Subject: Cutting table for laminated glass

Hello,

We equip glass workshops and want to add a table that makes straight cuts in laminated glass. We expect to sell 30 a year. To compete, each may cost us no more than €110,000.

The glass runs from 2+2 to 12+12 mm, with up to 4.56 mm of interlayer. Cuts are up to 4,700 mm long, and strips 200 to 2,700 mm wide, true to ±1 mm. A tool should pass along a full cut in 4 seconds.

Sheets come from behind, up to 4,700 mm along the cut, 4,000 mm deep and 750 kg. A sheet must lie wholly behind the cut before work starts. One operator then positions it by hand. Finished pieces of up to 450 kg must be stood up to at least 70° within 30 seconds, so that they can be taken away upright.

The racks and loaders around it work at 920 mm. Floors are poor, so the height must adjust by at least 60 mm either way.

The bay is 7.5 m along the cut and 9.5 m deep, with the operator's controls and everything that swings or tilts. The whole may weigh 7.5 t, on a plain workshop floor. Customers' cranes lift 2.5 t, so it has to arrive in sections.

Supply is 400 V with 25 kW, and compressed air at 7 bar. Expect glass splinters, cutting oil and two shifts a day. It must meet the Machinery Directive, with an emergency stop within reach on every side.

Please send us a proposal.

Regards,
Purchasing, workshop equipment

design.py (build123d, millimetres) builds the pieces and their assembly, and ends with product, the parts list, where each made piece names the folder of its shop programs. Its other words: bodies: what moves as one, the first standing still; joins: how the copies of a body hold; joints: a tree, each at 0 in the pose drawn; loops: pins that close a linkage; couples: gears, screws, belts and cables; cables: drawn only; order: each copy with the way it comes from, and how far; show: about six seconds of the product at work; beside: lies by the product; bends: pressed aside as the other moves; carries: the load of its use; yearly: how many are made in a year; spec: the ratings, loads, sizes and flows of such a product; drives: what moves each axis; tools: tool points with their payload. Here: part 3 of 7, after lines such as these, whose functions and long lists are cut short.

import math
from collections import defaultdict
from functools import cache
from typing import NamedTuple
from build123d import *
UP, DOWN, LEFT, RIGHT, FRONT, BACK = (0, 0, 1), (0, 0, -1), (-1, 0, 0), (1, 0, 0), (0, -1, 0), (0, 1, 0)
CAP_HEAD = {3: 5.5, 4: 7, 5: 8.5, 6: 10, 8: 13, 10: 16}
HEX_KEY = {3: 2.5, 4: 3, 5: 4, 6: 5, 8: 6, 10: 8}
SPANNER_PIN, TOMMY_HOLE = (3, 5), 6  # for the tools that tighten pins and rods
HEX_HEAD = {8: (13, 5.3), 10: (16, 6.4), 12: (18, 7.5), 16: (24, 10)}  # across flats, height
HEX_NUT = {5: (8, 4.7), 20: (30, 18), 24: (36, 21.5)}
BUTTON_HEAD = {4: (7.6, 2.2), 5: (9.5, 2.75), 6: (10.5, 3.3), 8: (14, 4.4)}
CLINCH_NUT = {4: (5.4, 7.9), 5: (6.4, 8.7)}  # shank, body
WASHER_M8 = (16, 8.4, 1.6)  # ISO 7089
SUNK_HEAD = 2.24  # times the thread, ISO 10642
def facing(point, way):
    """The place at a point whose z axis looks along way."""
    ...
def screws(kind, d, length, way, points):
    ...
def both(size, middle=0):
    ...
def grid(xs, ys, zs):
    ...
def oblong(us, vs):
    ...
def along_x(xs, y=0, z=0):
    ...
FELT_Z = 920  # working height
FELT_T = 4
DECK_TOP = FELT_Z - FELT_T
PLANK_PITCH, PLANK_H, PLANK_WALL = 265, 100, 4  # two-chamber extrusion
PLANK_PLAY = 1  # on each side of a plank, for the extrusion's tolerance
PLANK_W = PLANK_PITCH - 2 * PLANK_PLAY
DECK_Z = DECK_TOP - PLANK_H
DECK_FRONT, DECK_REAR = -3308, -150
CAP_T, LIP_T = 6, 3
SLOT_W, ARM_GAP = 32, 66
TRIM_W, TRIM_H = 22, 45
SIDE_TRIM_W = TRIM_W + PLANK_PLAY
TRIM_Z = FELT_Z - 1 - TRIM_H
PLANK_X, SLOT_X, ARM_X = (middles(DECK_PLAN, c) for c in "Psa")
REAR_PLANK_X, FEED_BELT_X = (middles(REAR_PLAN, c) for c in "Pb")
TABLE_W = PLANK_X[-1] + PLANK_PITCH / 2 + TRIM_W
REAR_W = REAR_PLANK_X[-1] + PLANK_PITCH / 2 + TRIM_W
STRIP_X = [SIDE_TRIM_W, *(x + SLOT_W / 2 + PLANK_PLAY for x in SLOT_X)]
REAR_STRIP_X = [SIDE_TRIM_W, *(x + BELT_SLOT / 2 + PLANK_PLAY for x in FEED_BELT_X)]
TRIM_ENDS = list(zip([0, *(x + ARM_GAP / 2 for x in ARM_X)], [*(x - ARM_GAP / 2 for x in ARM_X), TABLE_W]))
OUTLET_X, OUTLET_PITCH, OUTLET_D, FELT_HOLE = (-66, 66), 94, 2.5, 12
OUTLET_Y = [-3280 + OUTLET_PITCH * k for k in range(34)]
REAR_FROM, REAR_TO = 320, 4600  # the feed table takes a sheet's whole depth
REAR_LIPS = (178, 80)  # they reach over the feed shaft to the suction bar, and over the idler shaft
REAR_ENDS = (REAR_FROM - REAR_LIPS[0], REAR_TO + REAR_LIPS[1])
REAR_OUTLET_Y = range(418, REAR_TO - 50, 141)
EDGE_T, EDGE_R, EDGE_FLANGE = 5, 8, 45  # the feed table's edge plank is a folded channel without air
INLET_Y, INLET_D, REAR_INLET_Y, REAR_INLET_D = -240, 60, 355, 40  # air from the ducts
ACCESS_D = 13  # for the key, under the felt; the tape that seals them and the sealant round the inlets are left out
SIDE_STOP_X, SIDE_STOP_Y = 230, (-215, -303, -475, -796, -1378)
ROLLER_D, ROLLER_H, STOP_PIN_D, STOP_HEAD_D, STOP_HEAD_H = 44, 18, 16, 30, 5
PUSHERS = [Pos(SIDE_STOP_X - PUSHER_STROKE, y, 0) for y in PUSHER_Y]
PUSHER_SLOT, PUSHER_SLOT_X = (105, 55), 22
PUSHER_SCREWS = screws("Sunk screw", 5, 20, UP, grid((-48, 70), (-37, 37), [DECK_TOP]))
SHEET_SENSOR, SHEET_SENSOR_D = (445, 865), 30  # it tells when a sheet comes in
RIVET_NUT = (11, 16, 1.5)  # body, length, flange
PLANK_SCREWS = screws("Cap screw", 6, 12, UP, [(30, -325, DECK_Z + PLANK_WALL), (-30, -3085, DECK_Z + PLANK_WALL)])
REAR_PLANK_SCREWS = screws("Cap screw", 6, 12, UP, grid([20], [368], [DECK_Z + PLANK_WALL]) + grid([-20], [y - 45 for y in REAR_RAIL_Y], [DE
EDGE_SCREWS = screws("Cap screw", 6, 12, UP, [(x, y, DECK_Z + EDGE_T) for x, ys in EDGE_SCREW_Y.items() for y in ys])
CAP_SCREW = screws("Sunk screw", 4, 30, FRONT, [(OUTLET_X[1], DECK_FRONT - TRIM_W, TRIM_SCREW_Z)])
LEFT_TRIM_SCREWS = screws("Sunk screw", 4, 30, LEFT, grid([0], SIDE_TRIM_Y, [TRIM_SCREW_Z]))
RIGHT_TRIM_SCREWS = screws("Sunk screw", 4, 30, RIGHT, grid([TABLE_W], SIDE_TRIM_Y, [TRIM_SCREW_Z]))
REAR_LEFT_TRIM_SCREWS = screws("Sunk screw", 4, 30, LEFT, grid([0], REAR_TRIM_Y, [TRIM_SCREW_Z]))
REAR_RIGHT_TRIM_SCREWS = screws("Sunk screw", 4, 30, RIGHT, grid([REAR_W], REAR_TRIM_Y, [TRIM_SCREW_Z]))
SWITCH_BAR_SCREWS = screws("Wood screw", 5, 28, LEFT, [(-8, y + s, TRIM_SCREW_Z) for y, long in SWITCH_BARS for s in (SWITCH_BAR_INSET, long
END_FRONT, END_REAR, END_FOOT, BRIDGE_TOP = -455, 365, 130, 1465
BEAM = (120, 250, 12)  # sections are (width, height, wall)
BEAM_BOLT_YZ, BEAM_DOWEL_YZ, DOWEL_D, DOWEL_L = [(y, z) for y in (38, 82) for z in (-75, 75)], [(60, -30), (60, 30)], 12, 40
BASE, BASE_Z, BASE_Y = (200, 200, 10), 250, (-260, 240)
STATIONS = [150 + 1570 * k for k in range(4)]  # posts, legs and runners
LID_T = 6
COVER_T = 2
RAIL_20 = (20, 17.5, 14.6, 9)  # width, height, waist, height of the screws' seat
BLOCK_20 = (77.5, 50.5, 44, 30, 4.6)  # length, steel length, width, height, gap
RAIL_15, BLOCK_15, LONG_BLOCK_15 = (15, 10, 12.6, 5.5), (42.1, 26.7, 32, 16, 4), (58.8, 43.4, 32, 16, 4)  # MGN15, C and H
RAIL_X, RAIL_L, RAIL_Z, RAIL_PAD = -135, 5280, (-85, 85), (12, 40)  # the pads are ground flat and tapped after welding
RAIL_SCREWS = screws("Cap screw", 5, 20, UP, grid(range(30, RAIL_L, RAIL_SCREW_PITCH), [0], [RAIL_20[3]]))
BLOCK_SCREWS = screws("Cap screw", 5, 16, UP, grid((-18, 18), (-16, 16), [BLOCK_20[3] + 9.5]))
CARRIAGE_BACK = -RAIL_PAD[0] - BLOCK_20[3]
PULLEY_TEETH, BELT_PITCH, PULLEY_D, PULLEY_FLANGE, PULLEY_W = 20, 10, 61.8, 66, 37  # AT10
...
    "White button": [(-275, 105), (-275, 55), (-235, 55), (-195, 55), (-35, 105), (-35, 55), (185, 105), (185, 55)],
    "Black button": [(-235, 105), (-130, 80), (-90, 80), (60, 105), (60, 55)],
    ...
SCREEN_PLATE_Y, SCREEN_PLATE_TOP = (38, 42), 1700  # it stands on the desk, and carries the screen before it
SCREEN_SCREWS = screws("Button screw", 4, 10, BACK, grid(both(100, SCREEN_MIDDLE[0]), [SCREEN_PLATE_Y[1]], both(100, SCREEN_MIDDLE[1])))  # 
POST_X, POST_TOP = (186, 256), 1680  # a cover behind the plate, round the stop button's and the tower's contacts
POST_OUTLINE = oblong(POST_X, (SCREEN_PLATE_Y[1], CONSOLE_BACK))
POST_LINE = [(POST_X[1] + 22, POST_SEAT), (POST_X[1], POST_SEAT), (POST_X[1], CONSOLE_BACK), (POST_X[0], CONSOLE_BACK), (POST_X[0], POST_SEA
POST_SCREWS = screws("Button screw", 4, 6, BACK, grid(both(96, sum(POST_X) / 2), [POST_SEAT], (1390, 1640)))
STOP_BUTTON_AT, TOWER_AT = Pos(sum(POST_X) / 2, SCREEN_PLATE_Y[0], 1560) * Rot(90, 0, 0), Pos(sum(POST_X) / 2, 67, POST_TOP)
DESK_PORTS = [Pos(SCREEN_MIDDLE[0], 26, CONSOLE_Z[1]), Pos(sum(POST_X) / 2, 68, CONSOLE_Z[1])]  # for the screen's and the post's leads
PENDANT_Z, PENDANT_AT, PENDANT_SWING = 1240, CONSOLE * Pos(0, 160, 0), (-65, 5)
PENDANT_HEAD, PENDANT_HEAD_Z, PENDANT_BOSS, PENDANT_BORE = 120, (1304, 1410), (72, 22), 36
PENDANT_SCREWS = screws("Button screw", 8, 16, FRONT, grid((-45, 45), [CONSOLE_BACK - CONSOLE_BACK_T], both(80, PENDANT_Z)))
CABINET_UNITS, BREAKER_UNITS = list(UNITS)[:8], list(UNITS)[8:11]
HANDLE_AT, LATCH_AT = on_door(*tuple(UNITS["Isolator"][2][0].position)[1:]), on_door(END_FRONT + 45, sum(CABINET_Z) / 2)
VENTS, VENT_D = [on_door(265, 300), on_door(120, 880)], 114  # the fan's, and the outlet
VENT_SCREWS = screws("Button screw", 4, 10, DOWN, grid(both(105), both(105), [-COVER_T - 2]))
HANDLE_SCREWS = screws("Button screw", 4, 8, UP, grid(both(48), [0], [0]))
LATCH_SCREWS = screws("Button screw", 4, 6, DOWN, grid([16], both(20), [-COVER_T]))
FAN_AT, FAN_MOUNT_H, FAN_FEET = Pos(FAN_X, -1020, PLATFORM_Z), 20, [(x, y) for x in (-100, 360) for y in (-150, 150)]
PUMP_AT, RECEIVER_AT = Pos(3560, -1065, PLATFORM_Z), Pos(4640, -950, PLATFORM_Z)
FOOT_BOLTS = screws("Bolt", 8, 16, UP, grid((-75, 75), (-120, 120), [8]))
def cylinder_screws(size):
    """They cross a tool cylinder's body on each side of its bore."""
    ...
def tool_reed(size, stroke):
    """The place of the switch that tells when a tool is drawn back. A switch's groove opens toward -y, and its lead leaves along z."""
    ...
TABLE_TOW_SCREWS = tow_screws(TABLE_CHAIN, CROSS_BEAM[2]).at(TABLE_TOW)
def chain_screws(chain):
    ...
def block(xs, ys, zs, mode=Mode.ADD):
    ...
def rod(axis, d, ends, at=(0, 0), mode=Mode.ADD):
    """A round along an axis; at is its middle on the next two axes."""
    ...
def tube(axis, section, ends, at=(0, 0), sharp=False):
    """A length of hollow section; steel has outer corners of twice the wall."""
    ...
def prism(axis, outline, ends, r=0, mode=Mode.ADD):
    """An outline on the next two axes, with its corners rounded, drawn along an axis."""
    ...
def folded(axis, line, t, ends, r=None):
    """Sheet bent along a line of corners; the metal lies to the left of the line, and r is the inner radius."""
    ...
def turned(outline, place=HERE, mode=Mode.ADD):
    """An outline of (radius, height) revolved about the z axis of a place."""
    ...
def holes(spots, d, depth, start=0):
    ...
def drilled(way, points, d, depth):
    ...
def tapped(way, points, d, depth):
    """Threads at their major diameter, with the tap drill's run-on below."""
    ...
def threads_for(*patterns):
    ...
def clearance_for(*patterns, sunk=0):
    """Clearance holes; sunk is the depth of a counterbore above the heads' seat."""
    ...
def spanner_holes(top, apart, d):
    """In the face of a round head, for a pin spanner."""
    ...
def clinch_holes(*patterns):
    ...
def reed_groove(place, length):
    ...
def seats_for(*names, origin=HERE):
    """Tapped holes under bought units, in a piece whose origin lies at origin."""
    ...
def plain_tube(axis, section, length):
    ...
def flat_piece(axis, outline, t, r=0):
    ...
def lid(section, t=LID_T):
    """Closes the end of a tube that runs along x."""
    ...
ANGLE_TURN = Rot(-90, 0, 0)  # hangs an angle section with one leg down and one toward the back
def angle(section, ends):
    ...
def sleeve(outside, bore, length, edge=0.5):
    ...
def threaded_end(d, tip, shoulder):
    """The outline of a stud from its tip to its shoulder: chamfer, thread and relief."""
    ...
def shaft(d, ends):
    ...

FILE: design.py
def make_lamp_lever():
    with BuildPart() as lever:
        prism("X", LEVER_OUTLINE, both(LEVER_T), 4)
        drilled(LEFT, [(-LEVER_T / 2, LAMP_Y, LAMP_Z)], UCP204[0], LEVER_T)
        threads_for(LEVER_SCREW)
        drilled(FRONT, [(0, LEVER_OUTLINE[0][0], LAMP_Z)], CROSS_PIN[0], CROSS_PIN[1] + 2)
    return lever.part


REFLECTOR_AT = Pos(0, REFLECTOR_Y, REFLECTOR_Z)
LAMP_PLACES = along_x(LAMP_X, REFLECTOR_Y, REFLECTOR_Z + REFLECTOR[2])


def make_reflector():
    w, h, t = REFLECTOR
    with BuildPart() as channel:
        block(both(REFLECTOR_L), both(w), (0, h))
        block(both(REFLECTOR_L), both(w - 2 * t), (t, h), Mode.SUBTRACT)
        clearance_for(LEVER_SCREW.at(*along_x(LEVER_X)).at(REFLECTOR_AT.inverse()))
        threads_for(LAMP_SCREWS.at(Pos(0, 0, t)))
        drilled(UP, [(LAMP_LEAD_X, 0, t)], SMALL_GROMMET_D, t)
    return channel.part


SUCTION_AT = [Pos(0, y, DECK_Z) for y in (-SUCTION_Y, SUCTION_Y)]
PAD_LIFTS = along_x(PAD_LIFT_X, 0, SUCTION_BEAM[1])


def suction_beam():
    block(SUCTION_X, both(SUCTION_BEAM[0]), (0, SUCTION_BEAM[1]))
    clearance_for(PAD_LIFT_SCREWS.at(*PAD_LIFTS))
    drilled(DOWN, grid(LIFT_STOP_X, [0], [0]), LIFT_STOP_HOLE, SUCTION_BEAM[1])
    tapped(UP, grid(PILLAR_X, [0], [SUCTION_BEAM[1]]), PILLAR_SCREWS.d, SUCTION_BEAM[1])


def make_pad_bar():
    top = PAD_BAR[1] / 2
    with BuildPart() as bar:
        tube("X", PAD_BAR, SUCTION_X, sharp=True)
        threads_for(ORIFICES, BUSH_COVER_SCREWS.at(*along_x(PILLAR_X, 0, top)))
        tapped(DOWN, grid(PAD_LIFT_X, [0], [-top]), 8, PAD_BAR[2])  # studs, screws and bushes are sealed in
        tapped(DOWN, grid(LIFT_STOP_X, [0], [-top]), LIFT_STOP_STUD[0], PAD_BAR[2])
        drilled(UP, grid(PILLAR_X, [0], [top]), PILLAR_BUSH, PAD_BAR[1])
    return bar.part


def make_suction_mat():
    with BuildPart() as mat:
        with BuildSketch():
            Polygon(*oblong(SUCTION_X, both(PAD_BAR[0])), align=None)
            with Locations(*grid(PLANK_X, CHAMBER_Y, [0])):
                RectangleRounded(*CHAMBER, 4, mode=Mode.SUBTRACT)
            for xs, wide in ((NARROW_COVER_X, SLOT_W), (WIDE_COVER_X, ARM_GAP)):
                with Locations(*along_x(xs)):
                    RectangleRounded(wide + 1, BUSH_COVER_W + 1, 3, mode=Mode.SUBTRACT)
        extrude(amount=MAT_T)
    return mat.part


def bush_cover(wide):
    with BuildPart() as cover:
        prism("Z", oblong(both(wide), both(BUSH_COVER_W)), (0, BUSH_COVER_T), 3)
        clearance_for(BUSH_COVER_SCREWS)
    return cover.part


def make_narrow_bush_cover():
    return bush_cover(SLOT_W)


def make_wide_bush_cover():
    return bush_cover(ARM_GAP)


def make_fixed_suction_beam():
    with BuildPart() as beam:
        suction_beam()
        threads_for(BRACKET_SCREW.at(*along_x(BRACKET_X)).at(SUCTION_AT[0].inverse()))
    return beam.part


def make_pulling_beam():
    with BuildPart() as beam:
        suction_beam()
        threads_for(SLIDER_SCREWS.at(*PULL_SIDES).at(*along_x(PULL_X)).at(SUCTION_AT[1].inverse()))
        tapped(BACK, grid(PULL_X, [SUCTION_BEAM[0] / 2], [PULL_Z - DECK_Z]), 12, 15)
    return beam.part


def suction_cap():
    prism("X", oblong(both(PAD_BAR[0]), both(PAD_BAR[1])), (0, SUCTION_CAP_T))


def make_suction_cap():
    with BuildPart() as cap:
        suction_cap()
    return cap.part


def make_suction_port():
    with BuildPart() as cap:
        suction_cap()
        tapped(LEFT, [(0, 0, 0)], 12, SUCTION_CAP_T)
    return cap.part


def make_pull_slider():
    with BuildPart() as plate:
        prism("Z", oblong(both(46), (SUCTION_Y - SUCTION_BEAM[0] / 2, 222)), (DECK_Z - PULL_T, DECK_Z), 3)
        clearance_for(PULL_BLOCK_SCREWS.at(*PULL_BLOCKS), sunk=PULL_T)
        clearance_for(SLIDER_SCREWS)
    return plate.part


# ================================================================ table frame
def runner():
    tube("Y", RUNNER, (FRAME_FRONT, FRAME_REAR), (RUNNER_Z, 0))


MEASURE_BEARING = Pos(0, MEASURE_SHAFT_Y, RUNNER_TOP)
MEASURE_SENSORS = [facing((STATIONS[1] - FRAME[0] / 2, y, RUNNER_Z + 15), LEFT) for y in (-1070, -3010)]
MEASURE_LEADS = [place * Pos(0, 0, -FRAME[0]) * Rot(180, 0, 0) for place in MEASURE_SENSORS]
FLAG_T, FLAG_X = 3, STATIONS[1] - FRAME[0] / 2 - SENSOR_OUT - SENSOR_GAP
FLAG_LINE = [(CROSS_BEAM_Z, FLAG_X - 36), (CROSS_BEAM_Z, FLAG_X), (RUNNER_Z, FLAG_X)]
FLAG_SCREWS = screws("Button screw", 4, 10, DOWN, grid([FLAG_X - 22], both(36, CROSS_BEAM_Y), [CROSS_BEAM_Z - FLAG_T]))


def make_runner():
    with BuildPart() as bar:
        runner()
    return bar.part


def make_rail_runner():
    with BuildPart() as bar:
        runner()
        threads_for(MEASURE_BOLTS.at(MEASURE_BEARING))
    return bar.part


def make_drive_runner():
    with BuildPart() as bar:
        runner()
        threads_for(MEASURE_BOLTS.at(MEASURE_BEARING), chain_screws(TABLE_CHAIN).at(Pos(-STATIONS[1], 0, 0) * TABLE_CHAIN_AT))
        for places, d in ((MEASURE_SENSORS, SENSOR_D), (MEASURE_LEADS, LEAD_HOLE)):
            holes([Pos(-STATIONS[1], 0, 0) * place for place in places], d, RUNNER[2])
    return bar.part


def make_leg():
    return plain_tube("Z", FRAME, RUNNER_TOP - FRAME[1] - LEG_Z)

def make_frame_tie():
    return plain_tube("Y", FRAME, TIE_L)


def make_cross_tube():
    return plain_tube("X", FRAME, CROSS_L)


def make_joint_plate():
    with BuildPart() as plate:
        prism("Y", oblong(both(116), both(184)), (-JOINT_T, 0), 8)
        clearance_for(JOINT_BOLTS)
    return plate.part


FRONT_BEAM_AT = Pos(0, FRAME_FRONT + FRONT_BEAM[0] / 2, DECK_Z - FRONT_BEAM[1] / 2)
FRONT_BEAM_X = (TRIM_W + LID_T, TABLE_W - TRIM_W - LID_T)
MEASURE_BUFFERS = [(x, FRAME_FRONT + FRONT_BEAM[0], CROSS_BEAM_Z + CROSS_BEAM[1] / 2) for x in (450, 3000)]


def make_front_beam():
    with BuildPart() as beam:
        tube("X", FRONT_BEAM, FRONT_BEAM_X)
        threads_for(PLANK_SCREWS.at(*along_x(PLANK_X)).at(FRONT_BEAM_AT.inverse()))
        tapped(BACK, [Vector(p) - FRONT_BEAM_AT.position for p in MEASURE_BUFFERS], 6, FRONT_BEAM[2])
        seats_for("Stop box", origin=FRONT_BEAM_AT)
    return beam.part


def make_front_beam_lid():
    return lid(FRONT_BEAM)


def make_bearing_seat():
    with BuildPart() as bar:
        block(both(ARM_SEAT[0]), both(ARM_SEAT[1]), (-ARM_SEAT[2], 0))
        holes(ARM_BOLTS.spots, ARM_BOLTS.d, UCP210[5] + ARM_SEAT[2])
    return bar.part


def make_bearing_gusset():
    seat, (low, high) = PIVOT_Y + UCP210[1] + ARM_SEAT[2], both(ARM_SEAT[1], PIVOT_Z)
    under, top = both(FRONT_BEAM[1] - 4 * FRONT_BEAM[2], FRONT_BEAM_AT.position.Z)
    with BuildPart() as plate:
        prism("X", [(seat, low), (FRAME_FRONT, under), (FRAME_FRONT, top), (seat, high)], both(GUSSET_T))
    return plate.part


def make_anchor_lug():
    root = BASE_Z + FRAME[1] / 2 - ANCHOR_Z
    with BuildPart() as lug:
        prism("X", [(-34, root), (34, root), (34, 14), (14, 34), (-14, 34), (-34, 14)], both(CHEEK_T))
        drilled(LEFT, [(-CHEEK_T / 2, 0, 0)], JACK_PIN_D, CHEEK_T)
    return lug.part


def make_platform():
    with BuildPart() as plate:
        prism("Z", oblong(PLATFORM_X, (PLATFORM_Y[0] + 25, PLATFORM_Y[1] - 25)), (PLATFORM_Z - PLATFORM_T, PLATFORM_Z), 10)
        tapped(UP, [(FAN_AT * Pos(x, y, 0)).position for x, y in FAN_FEET], 8, PLATFORM_T)
        threads_for(FOOT_BOLTS.at(PUMP_AT, RECEIVER_AT))
        seats_for("Table valve island", "Bar regulator", "Dump valve", "Pressure switch")
    return plate.part


# ================================================================ measuring carriage
def make_measuring_pad():
    with BuildPart() as pad:
        block((-RAIL_END_GAP, MEASURE_RAIL_L), both(MEASURE_PAD), (-MEASURE_PAD, 0))
        threads_for(MEASURE_RAIL_SCREWS)
    return pad.part


def make_buffer_lug():
    wide, t, high = BUFFER_LUG
    with BuildPart() as lug:
        block(both(wide), (0, t), (0, high))
        tapped(FRONT, [NEAR_BUFFER.position], 6, t)
    return lug.part


def make_idler_lug():
    with BuildPart() as lug:
        prism("X", oblong(both(50), (RUNNER_Z - 25 - MEASURE_SHAFT_Z, 22)), (0, LUG_T), 8)
        tapped(LEFT, [(0, 0, 0)], 12, LUG_T)
    return lug.part


CROSS_PIN_X = [*(x + MEASURE_BELT_X for x in MEASURE_STATIONS), STATIONS[1] + HUB_PIN_X]


def make_measuring_shaft():
    with BuildPart() as bar:
        rod("X", UCP205[0], (STATIONS[0] - 40, STATIONS[2] + 120))
        drilled(UP, grid(CROSS_PIN_X, [0], [UCP205[0] / 2]), CROSS_PIN[0], UCP205[0])
    return bar.part


MEASURE_BLOCK_PLACES = [MEASURE_RAIL * Pos(x, 0, 0) for x in MEASURE_BLOCKS]
CLAMP_AT = Pos(MEASURE_BELT_X, CLAMP_Y, SHOE_Z)


def make_shoe():
    (left, right), (front, back), (x, y) = SHOE_X, SHOE_Y, SHOE_NOTCH
    with BuildPart() as plate:
        prism("Z", [(left, front), (x, front), (x, y), (right, y), (right, back), (left, back)], (SHOE_Z, CROSS_BEAM_Z), 5)
        clearance_for(BLOCK_SCREWS.at(*MEASURE_BLOCK_PLACES), sunk=SHOE_T)
        clearance_for(CLAMP_SCREWS.at(CLAMP_AT))
        threads_for(CROSS_BEAM_SCREWS)
    return plate.part


def make_cross_beam():
    with BuildPart() as beam:
        tube("X", CROSS_BEAM, CROSS_BEAM_X, (CROSS_BEAM_Y, CROSS_BEAM_Z + CROSS_BEAM[1] / 2), sharp=True)
        clearance_for(CROSS_BEAM_SCREWS.at(*along_x(MEASURE_STATIONS)), FINGER_SCREWS.at(*along_x(SLOT_X)), TABLE_TOW_SCREWS, sunk=CROSS_BEAM[1])
        threads_for(FLAG_SCREWS)
        seats_for("Stop junction")
    return beam.part


def make_switch_flag():
    with BuildPart() as flag:
        folded("Y", FLAG_LINE, FLAG_T, both(60, CROSS_BEAM_Y))
        clearance_for(FLAG_SCREWS)
    return flag.part


def make_finger():
    (tail, tip), (low, high), (root, heel) = FINGER_Y, FINGER_Z, both(CROSS_BEAM[0], CROSS_BEAM_Y)
    notch, (long, over) = (FAR_Y + 3, 870), (HOSE_NOTCH[0], low + HOSE_NOTCH[1])
    under = [(tail, over), (tail + long, over), (tail + long, low), (root, low), (root, CROSS_BEAM_TOP), (heel, CROSS_BEAM_TOP), (heel, low), (tip - long, low), (tip - long, over), (tip, over)]
    pitch = (tip - tail - 2 * FINGER_WEB - FINGER_WINDOW) / 3
    with BuildPart() as finger:
        prism("X", [*under, (tip, high), (notch[0], high), notch, (tail, notch[1])], both(FINGER_T))
        for k in range(4):
            start = tail + FINGER_WEB + k * pitch
            prism("X", oblong((start, start + FINGER_WINDOW), (low + 21, high - 21)), both(FINGER_T), 4, Mode.SUBTRACT)
        threads_for(FINGER_SCREWS, STRIP_SCREWS)
        clearance_for(NEAR_SCREWS.at(NEAR_STOP), FAR_SCREWS.at(FAR_STOP))
    return finger.part


def stop_block():
    face, top, back = STOP_BODY[1] / 2 + STOP_NOSE, DECK_TOP - FINGER_Z[0], STOP_BODY[1] / 2 + 1
    prism("X", [(face - STOP_TOP_L, STOP_PLATE_Z), (back, STOP_PLATE_Z), (back, top - STOP_STROKE), (face, top - STOP_STROKE), (face, top), (face - STOP_TOP_L, top)], both(STOP_BODY[0]))
    clearance_for(STOP_SCREWS, sunk=10)


def make_stop_block():
    with BuildPart() as stop:
        stop_block()
    return stop.part


def make_railing_stop():
    """Its face is a ridge, so that a slanted sheet can turn on it."""
    with BuildPart() as stop:
        stop_block()
        chamfer(stop.edges().filter_by(Axis.Z).group_by(Axis.Y)[-1], 8)
    return stop.part


def make_slot_guide():
    with BuildPart() as guide:
        rear = -STOP_BODY[1] / 2 - VALVE_L
        prism("Y", oblong((0, 90), both(SLOT_W - 2)), (rear - SLOT_GUIDE_L, rear), 3)
        clearance_for(VALVE_SCREWS)
    return guide.part


# ================================================================ tilting arms
def make_torque_tube():
    with BuildPart() as bar:
        tube("X", TORQUE_TUBE, TORQUE_X, TORQUE_AT)
    return bar.part


def make_torque_end():
    (front, back), top, lobe = TORQUE_Y, TORQUE_Z[1], -52
    with BuildPart() as plate:
        prism("X", [(lobe, lobe), (back, lobe), (back, top), (front, top), (lobe, 30)], (0, TORQUE_END_T), 2 * TORQUE_TUBE[2])
        drilled(LEFT, [(0, 0, 0)], UCP210[0], TORQUE_END_T)
    return plate.part


def make_stub():
    r = UCP210[0] / 2
    with BuildPart() as stub:
        turned([(0, 0), (r - 1, 0), (r, 1), (r, STUB_L - 2), (r - 2, STUB_L), (0, STUB_L)])
    return stub.part


def make_arm_pad():
    front, back, top, heel = ARM_FRONT - PIVOT_Y, TORQUE_Y[1], TORQUE_Z[1], TORQUE_Z[0] + 2 * TORQUE_TUBE[2]
    under, tail = DECK_Z - PIVOT_Z, FRAME_FRONT - 10 - PIVOT_Y
    with BuildPart() as pad:
        prism("X", [(front, top), (back, top), (back, heel), (back + 16, heel), (tail, under - 16), (tail, under), (front, under)], both(SADDLE_T))
    return pad.part


def make_arm():
    with BuildPart() as arm:
        tube("Y", ARM, (ARM_FRONT, ARM_TIP - ARM_CAP_T), (DECK_Z + ARM[0] / 2, 0))
        threads_for(ARM_SCREWS)
    return arm.part


def make_nose_plate():
    return flat_piece("Y", oblong((DECK_Z, ARM_TOP), both(ARM[1])), NOSE_T)


def make_foot_rest():
    with BuildPart() as rest:
        block(both(FOOT_W), (FOOT_Y[1], NOSE_Y), (DECK_Z, DECK_Z + FOOT_REST[1]))
    return rest.part


def make_foot_guide():
    (left, right), (near, far), slot = both(ARM[1]), both(FOOT_W + 2 * FOOT_PLAY), FOOT_Y[0] - FOOT_PLAY
    with BuildPart() as plate:
        prism("Z", [(left, ARM_NOSE), (right, ARM_NOSE), (right, NOSE_Y), (far, NOSE_Y), (far, slot), (near, slot), (near, NOSE_Y), (left, NOSE_Y)], (ARM_TOP - FOOT_GUIDE_T, ARM_TOP))
        drilled(UP, [(0, FOOT_ROD_Y, ARM_TOP)], FOOT_CYLINDER[2] + 1, FOOT_GUIDE_T)
        clearance_for(FOOT_CYLINDER_SCREWS.at(FOOT_CYLINDER_AT))
    return plate.part


def make_arm_foot():
    (front, back), (low, high), toe = FOOT_Y, FOOT_Z, FOOT_ROD_Y - 11
    with BuildPart() as foot:
        prism("X", [(front, low), (back, low), (back, high), (toe, high), (toe, high - FOOT_T), (front, high - FOOT_T)], both(FOOT_W))
        clearance_for(FOOT_SCREW)
    return foot.part


def make_arm_cap():
    return flat_piece("Y", oblong((DECK_Z, ARM_TOP), both(ARM[1])), ARM_CAP_T, 2 * ARM[2])


def make_arm_face():
    with BuildPart() as face:
        block(both(ARM[1]), (NOSE_Y + 2, ARM_TIP), (ARM_TOP, ARM_TOP + ARM_FACE_T))
        clearance_for(ARM_SCREWS, sunk=2)
    return face.part


def make_crank():
    """It is welded across the tube's whole underside and up its back."""
    (front, back), under, (y, z) = TORQUE_Y, TORQUE_Z[0], CRANK_PIN
    with BuildPart() as cheek:
        with BuildSketch(Plane.YZ):
            Polygon((front + 16, under), (y - 24, z + 17), (y + 19, z - 22), (70, -100), (back + 30, under - 22), (back + 14, 80), (back, 80), (back, under), align=None)
            with Locations(CRANK_PIN):
                Circle(30)
                Circle(JACK_PIN_D / 2, mode=Mode.SUBTRACT)
        extrude(amount=CHEEK_T / 2, both=True)
    return cheek.part


JACK_PIN_L, JACK_PIN_THREAD, JACK_PIN_STUD = 2 * CHEEK_T + CHEEK_GAP - 0.5, 20, 26


def make_jack_pin():
    r, tip = JACK_PIN_D / 2 - 0.125, -JACK_PIN_L - JACK_PIN_STUD
    with BuildPart() as pin:
        turned([*threaded_end(JACK_PIN_THREAD, tip, -JACK_PIN_L), (r - 0.5, -JACK_PIN_L), (r, 0.5 - JACK_PIN_L), (r, 0), (17, 0), (17, 7), (16, 8), (0, 8)])
        spanner_holes(8, 22, SPANNER_PIN[1])
    return pin.part


# ================================================================ decks
PLANK_OUTLINE = oblong((DECK_Z, DECK_TOP), both(PLANK_W))
PLANK_CHAMBERS = [oblong((DECK_Z + PLANK_WALL, DECK_TOP - PLANK_WALL), sorted((s * PLANK_WALL / 2, s * (PLANK_W / 2 - PLANK_WALL)))) for s in (-1, 1)]
SIDE_STOPS = [(SIDE_STOP_X, y) for y in SIDE_STOP_Y]


def outlets(x, rows):
    """The air outlets of the plank at x, but for those that a side stop would cover."""
    return [(x + s, y) for s in OUTLET_X for y in rows if all(math.dist((x + s, y), stop) > ROLLER_D * 0.7 for stop in SIDE_STOPS)]


def plank(x, ends, rows, inlet_y, inlet_d, fixing, *side_screws):
    prism("Y", PLANK_OUTLINE, ends)
    for chamber in PLANK_CHAMBERS:
        prism("Y", chamber, ends, mode=Mode.SUBTRACT)
    drilled(UP, [(u - x, y, DECK_TOP) for u, y in outlets(x, rows)], OUTLET_D, PLANK_WALL)
    drilled(DOWN, grid(OUTLET_X, [inlet_y], [DECK_Z]), inlet_d, PLANK_WALL)
    clearance_for(fixing)
    holes(fixing.spots, ACCESS_D, 0, -PLANK_H)
    if side_screws:
        threads_for(*(p.at(Pos(-x, 0, 0)) for p in side_screws))
    if x == PLANK_X[0]:
        drilled(UP, [(u - x, y, DECK_TOP) for u, y in SIDE_STOPS], RIVET_NUT[0], PLANK_WALL)


def table_plank(x, *side_screws):
    with BuildPart() as piece:
        plank(x, (DECK_FRONT + CAP_T, DECK_REAR - CAP_T), OUTLET_Y, INLET_Y, INLET_D, PLANK_SCREWS, *side_screws)
    return piece.part


def rear_plank(x, *side_screws):
    with BuildPart() as piece:
        plank(x, (REAR_FROM, REAR_TO), REAR_OUTLET_Y, REAR_INLET_Y, REAR_INLET_D, REAR_PLANK_SCREWS, *side_screws)
    return piece.part


def make_plank():
    return table_plank(PLANK_X[1])


def make_left_plank():
    return table_plank(PLANK_X[0], LEFT_TRIM_SCREWS)


def make_right_plank():
    return table_plank(PLANK_X[-1], RIGHT_TRIM_SCREWS)


def make_rear_plank():
    return rear_plank(REAR_PLANK_X[3])


def ledge_screws(belt_x):
    return LEDGE_SCREWS.at(*LEDGE_PLACES).at(Pos(belt_x, 0, 0))


def make_belt_plank():
    return rear_plank(REAR_PLANK_X[1], ledge_screws(FEED_BELT_X[1]))


def make_sensor_plank():
    x, y = SHEET_SENSOR[0] - REAR_PLANK_X[1], SHEET_SENSOR[1]
    with BuildPart() as piece:
        add(make_belt_plank())
        drilled(UP, [(x, y, DECK_TOP)], SENSOR_D, PLANK_WALL)
        drilled(DOWN, [(x, y, DECK_Z)], SMALL_GROMMET_D, PLANK_WALL)
    return piece.part


EDGE_SIDE = [(DECK_Z, PLANK_W / 2 - EDGE_FLANGE), (DECK_Z, PLANK_W / 2), (DECK_TOP, PLANK_W / 2)]
EDGE_LINE = [(z, -x) for z, x in EDGE_SIDE] + EDGE_SIDE[::-1]


def pusher_slots(left, z, t):
    """Through a piece whose origin lies at x = left."""
    with BuildSketch(Plane.XY.offset(z)) as slots:
        with Locations(*[place * Pos(PUSHER_SLOT_X - left, 0, 0) for place in PUSHERS]):
            RectangleRounded(*PUSHER_SLOT, 8)
    extrude(slots.sketch, amount=t, mode=Mode.SUBTRACT)


def make_rear_left_plank():
    origin = Pos(-REAR_PLANK_X[0], 0, 0)
    with BuildPart() as piece:
        folded("Y", EDGE_LINE, EDGE_T, (REAR_FROM, REAR_TO), EDGE_R)
        pusher_slots(REAR_PLANK_X[0], DECK_TOP - EDGE_T, EDGE_T)
        clearance_for(EDGE_SCREWS, PUSHER_SCREWS.at(*PUSHERS).at(origin))
        holes(EDGE_SCREWS.spots, ACCESS_D, 0, -PLANK_H)
        threads_for(REAR_LEFT_TRIM_SCREWS.at(origin), ledge_screws(FEED_BELT_X[0]).at(origin))
    return piece.part


def make_rear_right_plank():
    return rear_plank(REAR_PLANK_X[-1], REAR_RIGHT_TRIM_SCREWS)


BALL_BLOCK_STUD = (20, DECK_REAR, DECK_TOP - 14)


def make_front_cap():
    with BuildPart() as cap:
        prism("Y", PLANK_OUTLINE, (DECK_FRONT, DECK_FRONT + CAP_T))
        threads_for(CAP_SCREW)
    return cap.part


def make_line_cap():
    with BuildPart() as cap:
        prism("Y", PLANK_OUTLINE, (DECK_REAR - CAP_T, DECK_REAR))
        tapped(BACK, [BALL_BLOCK_STUD], 6, CAP_T)
    return cap.part


LIP_LINE, TAIL_LINE = ([(0, DECK_Z), (0, DECK_TOP), (-lip, DECK_TOP)] for lip in REAR_LIPS)


def make_lip_cap():
    with BuildPart() as cap:
        folded("X", LIP_LINE, LIP_T, both(PLANK_W))
    return cap.part


def make_tail_cap():
    with BuildPart() as cap:
        folded("X", TAIL_LINE, LIP_T, both(PLANK_W))
    return cap.part


FILLER = (PLANK_H, ARM_GAP, 3)


def make_filler():
    with BuildPart() as bar:
        tube("Y", FILLER, (ARM_TIP + 4, DECK_REAR), (DECK_Z + PLANK_H / 2, 0), sharp=True)
    return bar.part


def strip_of(x, starts):
    return sum(x > s for s in starts) - 1


def felt(k, starts, planks, ends, rows):
    """The cover of strip k, with its origin at the strip's left edge."""
    left, under = starts[k], [x for x in planks if strip_of(x, starts) == k]
    right = under[-1] + PLANK_W / 2
    with BuildPart() as cover:
        with BuildSketch(Plane.XY.offset(DECK_TOP)):
            with Locations((-left, 0)):
                Polygon(*oblong((left, right), ends), align=None)
                for x in ARM_X:
                    if left < x < right and ends[0] < ARM_TIP:
                        Polygon(*oblong(both(ARM_GAP + 2 * PLANK_PLAY, x), (ends[0], ARM_TIP + 4)), align=None, mode=Mode.SUBTRACT)
            with Locations(*[(u - left, y) for x in under for u, y in outlets(x, rows)]):
                Circle(FELT_HOLE / 2, mode=Mode.SUBTRACT)
            if k == 0:
                with Locations(*[(u - left, y) for u, y in SIDE_STOPS]):
                    Circle(STOP_PIN_D / 2 + 1, mode=Mode.SUBTRACT)
        extrude(amount=FELT_T)
    return cover.part


def table_felt(k):
    return felt(k, STRIP_X, PLANK_X, (DECK_FRONT, DECK_REAR), OUTLET_Y)


def rear_felt(k):
    return felt(k, REAR_STRIP_X, REAR_PLANK_X, REAR_ENDS, REAR_OUTLET_Y)


def make_edge_felt():
    return table_felt(0)


def make_narrow_felt():
    return table_felt(1)


def make_double_felt():
    return table_felt(3)


def make_triple_felt():
    return table_felt(4)


def make_wide_felt():
    return table_felt(5)


def make_widest_felt():
    return table_felt(6)


def make_rear_edge_felt():
    with BuildPart() as cover:
        block((0, PLANK_W), REAR_ENDS, (DECK_TOP, FELT_Z))
        pusher_slots(REAR_STRIP_X[0], DECK_TOP, FELT_T)
    return cover.part


def make_rear_narrow_felt():
    return rear_felt(1)


def make_sensor_felt():
    with BuildPart() as cover:
        add(make_rear_narrow_felt())
        drilled(UP, [(SHEET_SENSOR[0] - REAR_STRIP_X[1], SHEET_SENSOR[1], FELT_Z)], SHEET_SENSOR_D + 1, FELT_T)
    return cover.part


def make_rear_double_felt():
    return rear_felt(3)


def make_rear_triple_felt():
    return rear_felt(4)


TRIM_ZS = (TRIM_Z, TRIM_Z + TRIM_H)


def front_trim(k):
    left, right = TRIM_ENDS[k]
    with BuildPart() as trim:
        block((0, right - left), (DECK_FRONT - TRIM_W, DECK_FRONT), TRIM_ZS)
        clearance_for(CAP_SCREW.at(*along_x(x - left for x in PLANK_X)))
    return trim.part


def make_first_trim():
    return front_trim(0)


def make_short_trim():
    return front_trim(1)


def make_middle_trim():
    return front_trim(2)


def make_last_trim():
    return front_trim(4)


def make_left_trim():
    with BuildPart() as trim:
        block((0, SIDE_TRIM_W), (DECK_FRONT, DECK_REAR), TRIM_ZS)
        clearance_for(LEFT_TRIM_SCREWS)
        holes(SWITCH_BAR_SCREWS.spots, 3.5, 8 + SIDE_TRIM_W)
    return trim.part


def make_right_trim():
    with BuildPart() as trim:
        block((TABLE_W - SIDE_TRIM_W, TABLE_W), (DECK_FRONT, DECK_REAR), TRIM_ZS)
        clearance_for(RIGHT_TRIM_SCREWS)
    return trim.part


def make_rear_left_trim():
    with BuildPart() as trim:
        block((0, SIDE_TRIM_W), REAR_ENDS, TRIM_ZS)
        clearance_for(REAR_LEFT_TRIM_SCREWS)
    return trim.part


def make_rear_right_trim():
    with BuildPart() as trim:
        block((REAR_W - SIDE_TRIM_W, REAR_W), (REAR_FROM, REAR_ENDS[1]), TRIM_ZS)  # it stops short of the feed shaft
        clearance_for(REAR_RIGHT_TRIM_SCREWS)
    return trim.part


def make_stop_roller():
    return sleeve(ROLLER_D, STOP_PIN_D + 0.3, ROLLER_H, 1.5)


def make_stop_pin():
    neck, r = FELT_T - RIVET_NUT[2] + ROLLER_H + 0.5, STOP_HEAD_D / 2
    with BuildPart() as pin:
        turned([*threaded_end(8, -RIVET_NUT[1], 0), (STOP_PIN_D / 2, 0), (STOP_PIN_D / 2, neck), (r, neck), (r, neck + STOP_HEAD_H - 1.5), (r - 1.5, neck + STOP_HEAD_H), (0, neck + STOP_HEAD_H)])
        spanner_holes(neck + STOP_HEAD_H, 12, SPANNER_PIN[0])
    return pin.part


def make_feed_shaft():
    r = FEED_SHAFT_D / 2
    with BuildPart() as bar:
        rod("X", FEED_SHAFT_D, (FEED_BELT_X[0] - 30, FEED_MOTOR_X + 60))
        drilled(UP, [(x + FEED_SET.spots[0].position.X, 0, r) for x in FEED_BELT_X], FEED_SET.d + 0.2, FEED_SPOT)
        drilled(UP, [(FEED_MOTOR_X + FEED_PIN_X, 0, r)], CROSS_PIN[0], FEED_SHAFT_D)
    return bar.part


def make_idler_shaft():
    return shaft(FEED_SHAFT_D, (FEED_BELT_X[0] - 30, FEED_BEARING_X[-1] + 30))


FEED_PULLEY_TURN = Pos(-FEED_PULLEY[1] / 2, 0, 0) * Rot(0, 90, 0)


def make_feed_pulley():
    """It has no flanges, which would meet the glass: its groove keeps the belt on."""
    with BuildPart() as pulley:
        r, long, bore, edge = FEED_PULLEY[0] / 2, FEED_PULLEY[1], FEED_SHAFT_D / 2, 0.5
        (near, far), root = both(FEED_GROOVE[0], long / 2), r - FEED_GROOVE[1]
        turned([(bore, 0), (r - edge, 0), (r, edge), (r, near), (root, near), (root, far), (r, far), (r, long - edge), (r - edge, long), (bore, long)])
        holes(FEED_SET.at(FEED_PULLEY_TURN.inverse()).spots, FEED_SET.d, 24, -20)
    return pulley.part


BELT_LEDGE_AT = Pos(BELT_LEDGE_X, 0, BELT_LEDGE_Z) * Rot(0, 0, -90) * ANGLE_TURN


def ledge_angle():
    angle(BELT_LEDGE, both(BELT_LEDGE_L))
    clearance_for(LEDGE_SCREWS.at(BELT_LEDGE_AT.inverse()))


def make_belt_ledge():
    with BuildPart() as ledge:
        ledge_angle()
        clearance_for(SHORT_SCREWS.at(BELT_LEDGE_AT.inverse() * LEDGE_PLACES[0].inverse() * BELT_LIFTS[0]))
    return ledge.part


def make_drag_ledge():
    with BuildPart() as ledge:
        ledge_angle()
        holes([BELT_LEDGE_AT.inverse() * Pos(0, 0, BELT_LEDGE_Z)], DRAG_PIN[0] + 0.1, BELT_LEDGE[2])
    return ledge.part


def bed_outline():
    (left, right), (near, far), under, groove = both(BELT_BED[0]), both(FEED_GROOVE[0]), BED_TOP - BELT_BED[1], BED_TOP - FEED_GROOVE[1]
    return [(under, left), (BED_TOP, left), (BED_TOP, near), (groove, near), (groove, far), (BED_TOP, far), (BED_TOP, right), (under, right)]


def make_belt_bed():
    with BuildPart() as bed:
        prism("Y", bed_outline(), BELT_BED_Y)
        tapped(DOWN, grid([0], BELT_LIFT_Y, [BED_TOP - BELT_BED[1]]), 8, 13)
        drilled(DOWN, [(0, DRAG_PIN_Y, BED_TOP - BELT_BED[1])], DRAG_PIN[0], BELT_BED[1])
    return bed.part


# ================================================================ cabinet and console
def make_cabinet_side():
    with BuildPart() as side:
        folded("Z", CABINET_LINE, COVER_T, CABINET_Z)
        clearance_for(CABINET_SCREWS)
        holes([SIDE_EARTH], EARTH_STUD[0], 0, -COVER_T)
    return side.part


def make_hinge_side():
    with BuildPart() as side:
        add(make_cabinet_side())
        clinch_holes(FRAME_LEAF_SCREWS.at(*DOOR_HINGES).at(CABINET_SIDES[1].inverse()))
    return side.part

CABINET_PORT, CABINET_PORT_D = (-480, -100), 70


def make_cabinet_roof():
    return flat_piece("Z", oblong(CABINET_X, (END_FRONT, END_REAR)), COVER_T, 4)


def make_cabinet_lid():
    with BuildPart() as plate:
        add(make_cabinet_roof())
        drilled(DOWN, [(*CABINET_PORT, 0)], CABINET_PORT_D, COVER_T)
    return plate.part


def make_cabinet_door():
    with BuildPart() as door:
        prism("X", oblong((END_FRONT, END_REAR), DOOR_Z), (DOOR_X - COVER_T, DOOR_X), 4)
        holes(VENTS, VENT_D, COVER_T)
        holes([HANDLE_AT, LATCH_AT], 14, COVER_T)
        holes([DOOR_EARTH], EARTH_STUD[0], 0, -COVER_T)
        clearance_for(VENT_SCREWS.at(VENTS[0]), HANDLE_SCREWS.at(HANDLE_AT), LATCH_SCREWS.at(LATCH_AT))
        clinch_holes(VENT_SCREWS.at(VENTS[1]), DOOR_LEAF_SCREWS.at(*DOOR_HINGES))
    return door.part


def panel(zs, fixing, units):
    with BuildPart() as sheet:
        prism("X", oblong(PANEL_Y, zs), (PANEL_X, PANEL_X + PANEL_T), 4)
        clearance_for(fixing)
        seats_for(*units)
    return sheet.part


def make_mounting_panel():
    return panel(PANEL_Z, PANEL_SCREWS, CABINET_UNITS)


def make_breaker_panel():
    return panel(BREAKER_PANEL_Z, BREAKER_PANEL_SCREWS, BREAKER_UNITS)


def button_places(name):
    return [BUTTON_PANEL * Pos(x, y, 0) for x, y in BUTTONS[name]]


BUTTON_PLACES = [place for name in BUTTONS for place in button_places(name)]


def make_console_face():
    with BuildPart() as face:
        folded("X", CONSOLE_LINE, COVER_T, CONSOLE_X)
        holes(BUTTON_PLACES, BUTTON_HOLE, COVER_T)
        holes(DESK_PORTS, LEAD_HOLE, COVER_T)
        clinch_holes(TRAY_SCREWS)
        clearance_for(*CONSOLE_SCREWS)
    return face.part


def make_screen_plate():
    with BuildPart() as plate:
        prism("Y", oblong((CONSOLE_Z[1], SCREEN_PLATE_TOP), CONSOLE_X), SCREEN_PLATE_Y)
        fillet(plate.edges().filter_by(Axis.Y).group_by(Axis.Z)[-1], 8)
        holes([STOP_BUTTON_AT], BUTTON_HOLE, SCREEN_PLATE_Y[1] - SCREEN_PLATE_Y[0])
        clearance_for(SCREEN_SCREWS)
        threads_for(POST_SCREWS)
    return plate.part


def make_post_cover():
    with BuildPart() as cover:
        folded("Z", POST_LINE, COVER_T, (CONSOLE_Z[1], POST_TOP - COVER_T))
        clearance_for(POST_SCREWS)
    return cover.part


def make_post_lid():
    with BuildPart() as plate:
        prism("Z", POST_OUTLINE, (POST_TOP - COVER_T, POST_TOP), 4)
        holes([TOWER_AT], BUTTON_HOLE, COVER_T)
    return plate.part


def make_console_side():
    return flat_piece("X", CONSOLE_LINE, COVER_T, 4)


def make_console_back():
    with BuildPart() as back:
        folded("X", CONSOLE_BACK_LINE, CONSOLE_BACK_T, (CONSOLE_X[0] + 1, CONSOLE_X[1] - 1))
        threads_for(*CONSOLE_SCREWS)
        clearance_for(PENDANT_SCREWS)
        drilled(BACK, [(0, CONSOLE_BACK, PENDANT_Z)], PENDANT_BORE, CONSOLE_BACK_T)
        holes(DESK_PORTS[1:], LEAD_HOLE, COVER_T + CONSOLE_BACK_T)
    return back.part


def make_keyboard_tray():
    with BuildPart() as tray:
        folded("X", TRAY_LINE, TRAY_T, TRAY_X)
        clearance_for(TRAY_SCREWS)
    return tray.part


def make_tray_rib():
    return flat_piece("X", TRAY_RIB, TRAY_RIB_T, 2)


# ================================================================ bought parts
def hexagon(across, zs, mode=Mode.ADD):
    with BuildSketch(Plane.XY.offset(zs[0])) as outline:
        RegularPolygon(across / 2, 6, major_radius=False)
    extrude(outline.sketch, amount=zs[1] - zs[0], dir=UP, mode=mode)


def make_screw(kind, d, length):
    r, tip = d / 2, [(0, -length), (d / 2 - 0.5, -length), (d / 2, 0.5 - length)]
    with BuildPart() as screw:
        if kind in ("Cap screw", "Tie screw"):
            turned([*tip, (r, 0), (CAP_HEAD[d] / 2, 0), (CAP_HEAD[d] / 2, 0.9 * d), (CAP_HEAD[d] / 2 - 0.1 * d, d), (0, d)])
            hexagon(HEX_KEY[d], (0.45 * d, d), Mode.SUBTRACT)
        elif kind == "Bolt":
            turned([*tip, (r, 0), (0, 0)])
            hexagon(HEX_HEAD[d][0], (0, HEX_HEAD[d][1]))
        elif kind == "Button screw":
            head, high = BUTTON_HEAD[d]
            turned([*tip, (r, 0), (head / 2, 0), (head / 2, 0.15 * high), (0.42 * head, 0.6 * high), (0.22 * head, high), (0, high)])
            hexagon(0.6 * d, (0.3 * high, high), Mode.SUBTRACT)
        elif kind == "Sunk screw":
            turned([*tip, (r, r - SUNK_HEAD * r), (SUNK_HEAD * r, 0), (0, 0)])
            hexagon(0.6 * d, (-0.4 * d, 0), Mode.SUBTRACT)
        elif kind == "Set screw":
            turned([*tip, (r, 0), (0, 0)])
            hexagon(r, (-r, 0), Mode.SUBTRACT)
        elif kind == "Orifice screw":
            turned([(1, -length), *tip[1:], (r, 0), (RESTRICTOR / 2, 0), (RESTRICTOR / 2, -r - 1), (1, -r - 1)])
            hexagon(r, (-r, 0), Mode.SUBTRACT)
        elif kind == "Star knob":
            turned([*tip, (r, 0), (9, 0), (9, 14), (0, 14)])
            for w, h in ((40, 13), (13, 40)):
                prism("Z", oblong(both(w), both(h)), (5, 14), 5)
        elif kind == "Wood screw":
            turned([(0, -length), (r, 4 - length), (r, 0), (d, 0), (d, 0.6 * d), (0, 0.6 * d)])
            hexagon(0.6 * d, (1, 0.6 * d), Mode.SUBTRACT)
    return screw.part


def nut(d):
    with BuildPart() as piece:
        hexagon(HEX_NUT[d][0], (0, HEX_NUT[d][1]))
        rod("Z", d, (0, HEX_NUT[d][1]), mode=Mode.SUBTRACT)
    return piece.part


def make_foot_nut():
    return nut(FOOT_THREAD)


def make_pin_nut():
    with BuildPart() as piece:
        add(nut(JACK_PIN_THREAD))
        turned([(10, 18), (14, 18), (14, 22), (12, 24), (10, 24)])  # nylon insert
    return piece.part


def make_earth_nut():
    return nut(EARTH_STUD[0])


def make_earth_stud():
    r, long = EARTH_STUD[0] / 2, EARTH_STUD[1]
    with BuildPart() as piece:
        turned([(0, 0), (r, 0), (r, long - 0.6), (r - 0.6, long), (0, long)])
    return piece.part


def clinch_nut(d):
    shank, body = (size / 2 for size in CLINCH_NUT[d])
    with BuildPart() as piece:
        turned([(d / 2, -0.9), (shank, -0.9), (shank, 0), (body, 0), (body, 2), (d / 2, 2)])
    return piece.part


def make_clinch_nut_m4():
    return clinch_nut(4)


def make_clinch_nut_m5():
    return clinch_nut(5)


def make_washer():
    return sleeve(*WASHER_M8, 0.1)


def make_wide_washer():
    return sleeve(*WASHER_M5, 0.1)


def dowel(d, long):
    with BuildPart() as pin:
        r, edge = d / 2, d / 10
        turned([(0, 0), (r - edge, 0), (r, edge), (r, long - edge), (r - edge, long), (0, long)])
    return pin.part


def make_dowel():
    return dowel(DOWEL_D, DOWEL_L)


def make_drag_pin():
    return dowel(*DRAG_PIN)


def make_cross_pin():
    return dowel(CROSS_PIN[0] + 0.08, CROSS_PIN[1])  # its three swaged ridges are drawn as a plain oversize


FOOT_H = 235


def make_levelling_foot():
    with BuildPart() as foot:
        turned([(0, 0), (60, 0), (60, 8), (20, 22), (FOOT_THREAD / 2, 22), (FOOT_THREAD / 2, FOOT_H), (0, FOOT_H)])
    return foot.part


def rail_section(size, ends, play=0, mode=Mode.ADD):
    w, h, n = size[0] / 2 + play, size[1], size[2] / 2 + play
    side = [(w, -play), (w, 0.45 * h), (n, 0.58 * h), (n, 0.68 * h), (w, 0.8 * h), (w, h + play)]
    prism("X", side + [(-y, z) for y, z in side[::-1]], ends, mode=mode)


def rail(size, length, fixing):
    with BuildPart() as bar:
        rail_section(size, (0, length))
        clearance_for(fixing, sunk=size[1])
    return bar.part


def rail_block(size, on_rail, fixing):
    long, steel, wide, high, gap = size
    with BuildPart() as carriage:
        block(both(steel), both(wide), (gap, high))
        block(both(long), both(wide - 1.5), (gap, high - 1))
        rail_section(on_rail, both(long), 0.15, Mode.SUBTRACT)
        holes(fixing.spots, fixing.d, fixing.length + 1)
    return carriage.part


def make_bridge_rail():
    return rail(RAIL_20, RAIL_L, RAIL_SCREWS)


def make_bridge_block():
    return rail_block(BLOCK_20, RAIL_20, BLOCK_SCREWS)


def make_measuring_rail():
    return rail(RAIL_20, MEASURE_RAIL_L, MEASURE_RAIL_SCREWS)


def make_measuring_block():
    return make_bridge_block()


def make_mini_rail():
    return rail(RAIL_15, MINI_L, MINI_SCREWS)


def make_mini_block():
    return rail_block(LONG_BLOCK_15, RAIL_15, MINI_BLOCK_SCREWS)


def make_pull_rail():
    return make_mini_rail()


def make_pull_block():
    return rail_block(BLOCK_15, RAIL_15, PULL_BLOCK_SCREWS)


GEARBOX_FACE = -DRIVE_STAND - DRIVE_PLATE_T


def make_carriage_servo():
    with BuildPart() as motor:
        prism("Y", oblong(both(80), both(80)), (GEARBOX_FACE - 16, GEARBOX_FACE), 4)
        rod("Y", GEARBOX_PILOT - 0.04, (GEARBOX_FACE, GEARBOX_FACE + 4))
        rod("Y", 76, (GEARBOX_FACE - 90, GEARBOX_FACE))
        prism("Y", oblong(both(80), both(80)), (GEARBOX_FACE - 200, GEARBOX_FACE - 85), 12)
        rod("Y", 66, (GEARBOX_FACE - 228, GEARBOX_FACE - 200))
        for y in (-150, -185):  # power and encoder sockets
            rod("Z", 22, (30, 56), (0, GEARBOX_FACE + y))
        rod("Y", GEARBOX_SHAFT + 0.2, (GEARBOX_FACE - 50, GEARBOX_FACE + 4), mode=Mode.SUBTRACT)
        holes(GEARBOX_SCREWS.spots, GEARBOX_SCREWS.d, GEARBOX_SCREWS.length + 3)
    return motor.part


def make_servo_output():
    with BuildPart() as output:
        rod("Y", GEARBOX_SHAFT, (GEARBOX_FACE - 49, BELT_Y + PULLEY_W / 2))
        block(both(6), both(PULLEY_W - 4, BELT_Y), (0, GEARBOX_SHAFT / 2 + 2.5))
    return output.part


def toothed_pulley(bore):
    """AT10, 20 teeth, flanged, about the y axis."""
    rod("Y", PULLEY_D, both(PULLEY_W - 3))
    with Locations(*[Rot(0, 360 * k / PULLEY_TEETH, 0) * Pos(0, 0, PULLEY_D / 2) for k in range(PULLEY_TEETH)]):
        Box(5, PULLEY_W, 4.6, mode=Mode.SUBTRACT)
    for side in (-1, 1):
        rod("Y", PULLEY_FLANGE, (side * (PULLEY_W / 2 - 1.5), side * PULLEY_W / 2))
    rod("Y", bore, both(PULLEY_W), mode=Mode.SUBTRACT)


def make_drive_pulley():
    with BuildPart() as pulley:
        toothed_pulley(GEARBOX_SHAFT - 0.04)
        block(both(6), both(PULLEY_W), (0, GEARBOX_SHAFT / 2 + 2.8), Mode.SUBTRACT)
    return pulley.part


def make_shaft_pulley():
    with BuildPart() as pulley:
        toothed_pulley(UCP205[0])
        rod("Z", CROSS_PIN[0], both(PULLEY_D), mode=Mode.SUBTRACT)
    return pulley.part


def make_idler_pulley():
    with BuildPart() as pulley:
        toothed_pulley(20.1)
    return pulley.part


def make_idler_stud():
    with BuildPart() as stud:
        rod("Y", 12, (-BELT_Y, BEAM[2] - BELT_Y))
        rod("Y", 26, (PULLEY_W / 2 + 0.3, -BELT_Y))
        rod("Y", 20, (-PULLEY_W / 2, -BELT_Y))
    return stud.part


def belt(length, d, wide, t):
    """From a pulley at the origin to one at x = length. The toothed belts are open lengths that their clamps join and tension; drawn closed and without teeth."""
    with BuildPart() as band:
        with BuildSketch(Plane.XZ):
            with Locations((length / 2, 0)):
                SlotCenterToCenter(length, d + 2 * t)
                SlotCenterToCenter(length, d, mode=Mode.SUBTRACT)
        extrude(amount=wide / 2, both=True)
    return band.part


def make_upper_belt():
    return belt(UPPER_DRIVE_X - UPPER_IDLER_X, PULLEY_D, BELT_W, BELT_T)


def make_lower_belt():
    return belt(LOWER_IDLER_X - LOWER_DRIVE_X, PULLEY_D, BELT_W, BELT_T)


def make_measuring_belt():
    return belt(MEASURE_SHAFT_Y - MEASURE_IDLER_Y, PULLEY_D, BELT_W, BELT_T)


def make_feed_belt():
    """The guide's sloping flanks are drawn square."""
    length, (wide, high) = FEED_Y[1] - FEED_Y[0], FEED_GUIDE
    with BuildPart() as band:
        add(belt(length, FEED_PULLEY[0], *FEED_BELT))
        add(belt(length, FEED_PULLEY[0] - 2 * high, wide, high))
    return band.part


def make_belt_holder():
    with BuildPart() as holder:
        block(both(80, HOLDER_X), (CARRIAGE_BACK, -3), (18, 50))
        block(both(80, HOLDER_X), (BELT_Y - BELT_W / 2, -3), (PULLEY_D / 2, PULLEY_D / 2 + BELT_T), Mode.SUBTRACT)
        holes(HOLDER_SCREWS.spots, HOLDER_SCREWS.d, HOLDER_SCREWS.length + 3)
    return holder.part


def make_belt_clamp():
    with BuildPart() as clamp:
        block(both(58), both(80), (-10, 0))
        block(both(BELT_W + 0.4), both(80), (MEASURE_SHAFT_Z + PULLEY_D / 2 - SHOE_Z, 0), Mode.SUBTRACT)
        holes(CLAMP_SCREWS.spots, CLAMP_SCREWS.d, CLAMP_SCREWS.length)
    return clamp.part


def make_end_buffer():
    with BuildPart() as buffer:
        prism("Z", oblong(both(25), both(80)), (0, 40), 3)
        clearance_for(BUFFER_SCREWS, sunk=40)
    return buffer.part


def make_round_buffer():
    with BuildPart() as buffer:
        turned([(0, -10), (3, -10), (3, 0), (12.5, 0), (12.5, 18), (10.5, 20), (0, 20)])
    return buffer.part


def make_limit_switch():
    with BuildPart() as switch:
        rod("Z", SENSOR_D, (-14, SENSOR_OUT))
        hexagon(17, (0, 4))
    return switch.part


def make_sheet_sensor():
    with BuildPart() as sensor:
        rod("Z", SHEET_SENSOR_D, (0, FELT_T - 1))
        rod("Z", SENSOR_D, (-40, 0))
    return sensor.part


def make_cylinder_switch():
    wide, long = REED
    with BuildPart() as switch:
        block(both(wide), (1, wide), both(long))
    return switch.part


def tool_cylinder(size, stroke):
    wide, deep, axis, rod_d, _ = size
    with BuildPart() as body:
        prism("Z", oblong(both(wide), (-deep, 0)), (CYLINDER_Z, CYLINDER_Z + stroke + 45), 3)
        rod("Z", rod_d + 0.2, (CYLINDER_Z, CYLINDER_Z + stroke + 35), (0, -axis), Mode.SUBTRACT)
        clearance_for(cylinder_screws(size), sunk=deep)
        reed_groove(tool_reed(size, stroke), stroke + 45)
    return body.part


def tool_piston(size, stroke):
    _, _, axis, rod_d, stud = size
    with BuildPart() as piston:
        rod("Z", rod_d, (SLIDE_TOP, CYLINDER_Z + stroke + 34.5), (0, -axis))
        rod("Z", stud, (SLIDE_TOP - 10, SLIDE_TOP), (0, -axis))
    return piston.part


def make_tool_cylinder():
    return tool_cylinder(LIGHT_CYLINDER, TOOL_STROKE)


def make_tool_piston():
    return tool_piston(LIGHT_CYLINDER, TOOL_STROKE)


def make_blade_cylinder():
    return tool_cylinder(LIGHT_CYLINDER, BLADE_STROKE)


def make_blade_piston():
    return tool_piston(LIGHT_CYLINDER, BLADE_STROKE)


def make_breaker_cylinder():
    return tool_cylinder(HEAVY_CYLINDER, TOOL_STROKE)


def make_breaker_piston():
    return tool_piston(HEAVY_CYLINDER, TOOL_STROKE)


WHEEL_TRAIL = Pos(-2, 0, SCORE_WHEEL[0] / 2 - HOLDER_H)  # behind the holder's swivel axis


def make_wheel_holder():
    with BuildPart() as holder:
        turned([(0, 10), (4, 10), (4, 0), (9, 0), (9, -12), (5, -15), (5, 1.4 - HOLDER_H), (0, 1.4 - HOLDER_H)])
        block(both(12), both(SCORE_WHEEL[1] + 0.1), (-HOLDER_H, 7 - HOLDER_H), Mode.SUBTRACT)
        rod("Y", SCORE_WHEEL[2] - 0.04, both(6), (WHEEL_TRAIL.position.Z, WHEEL_TRAIL.position.X))
    return holder.part


def make_scoring_wheel():
    r, w, bore = (v / 2 for v in SCORE_WHEEL)
    with BuildPart() as wheel:
        turned([(bore, -w), (r - 0.17, -w), (r, 0), (r - 0.17, w), (bore, w)])
    return wheel.part


def make_bearing_outer_ring():
    return sleeve(BEARING_6000[1], 15.2, BEARING_6000[2], 0.3)


def make_bearing_inner_ring():
    return sleeve(15, BEARING_6000[0], BEARING_6000[2], 0.1)


def make_shim_ring():
    return sleeve(14, 10.1, SHIM_T, 0.1)
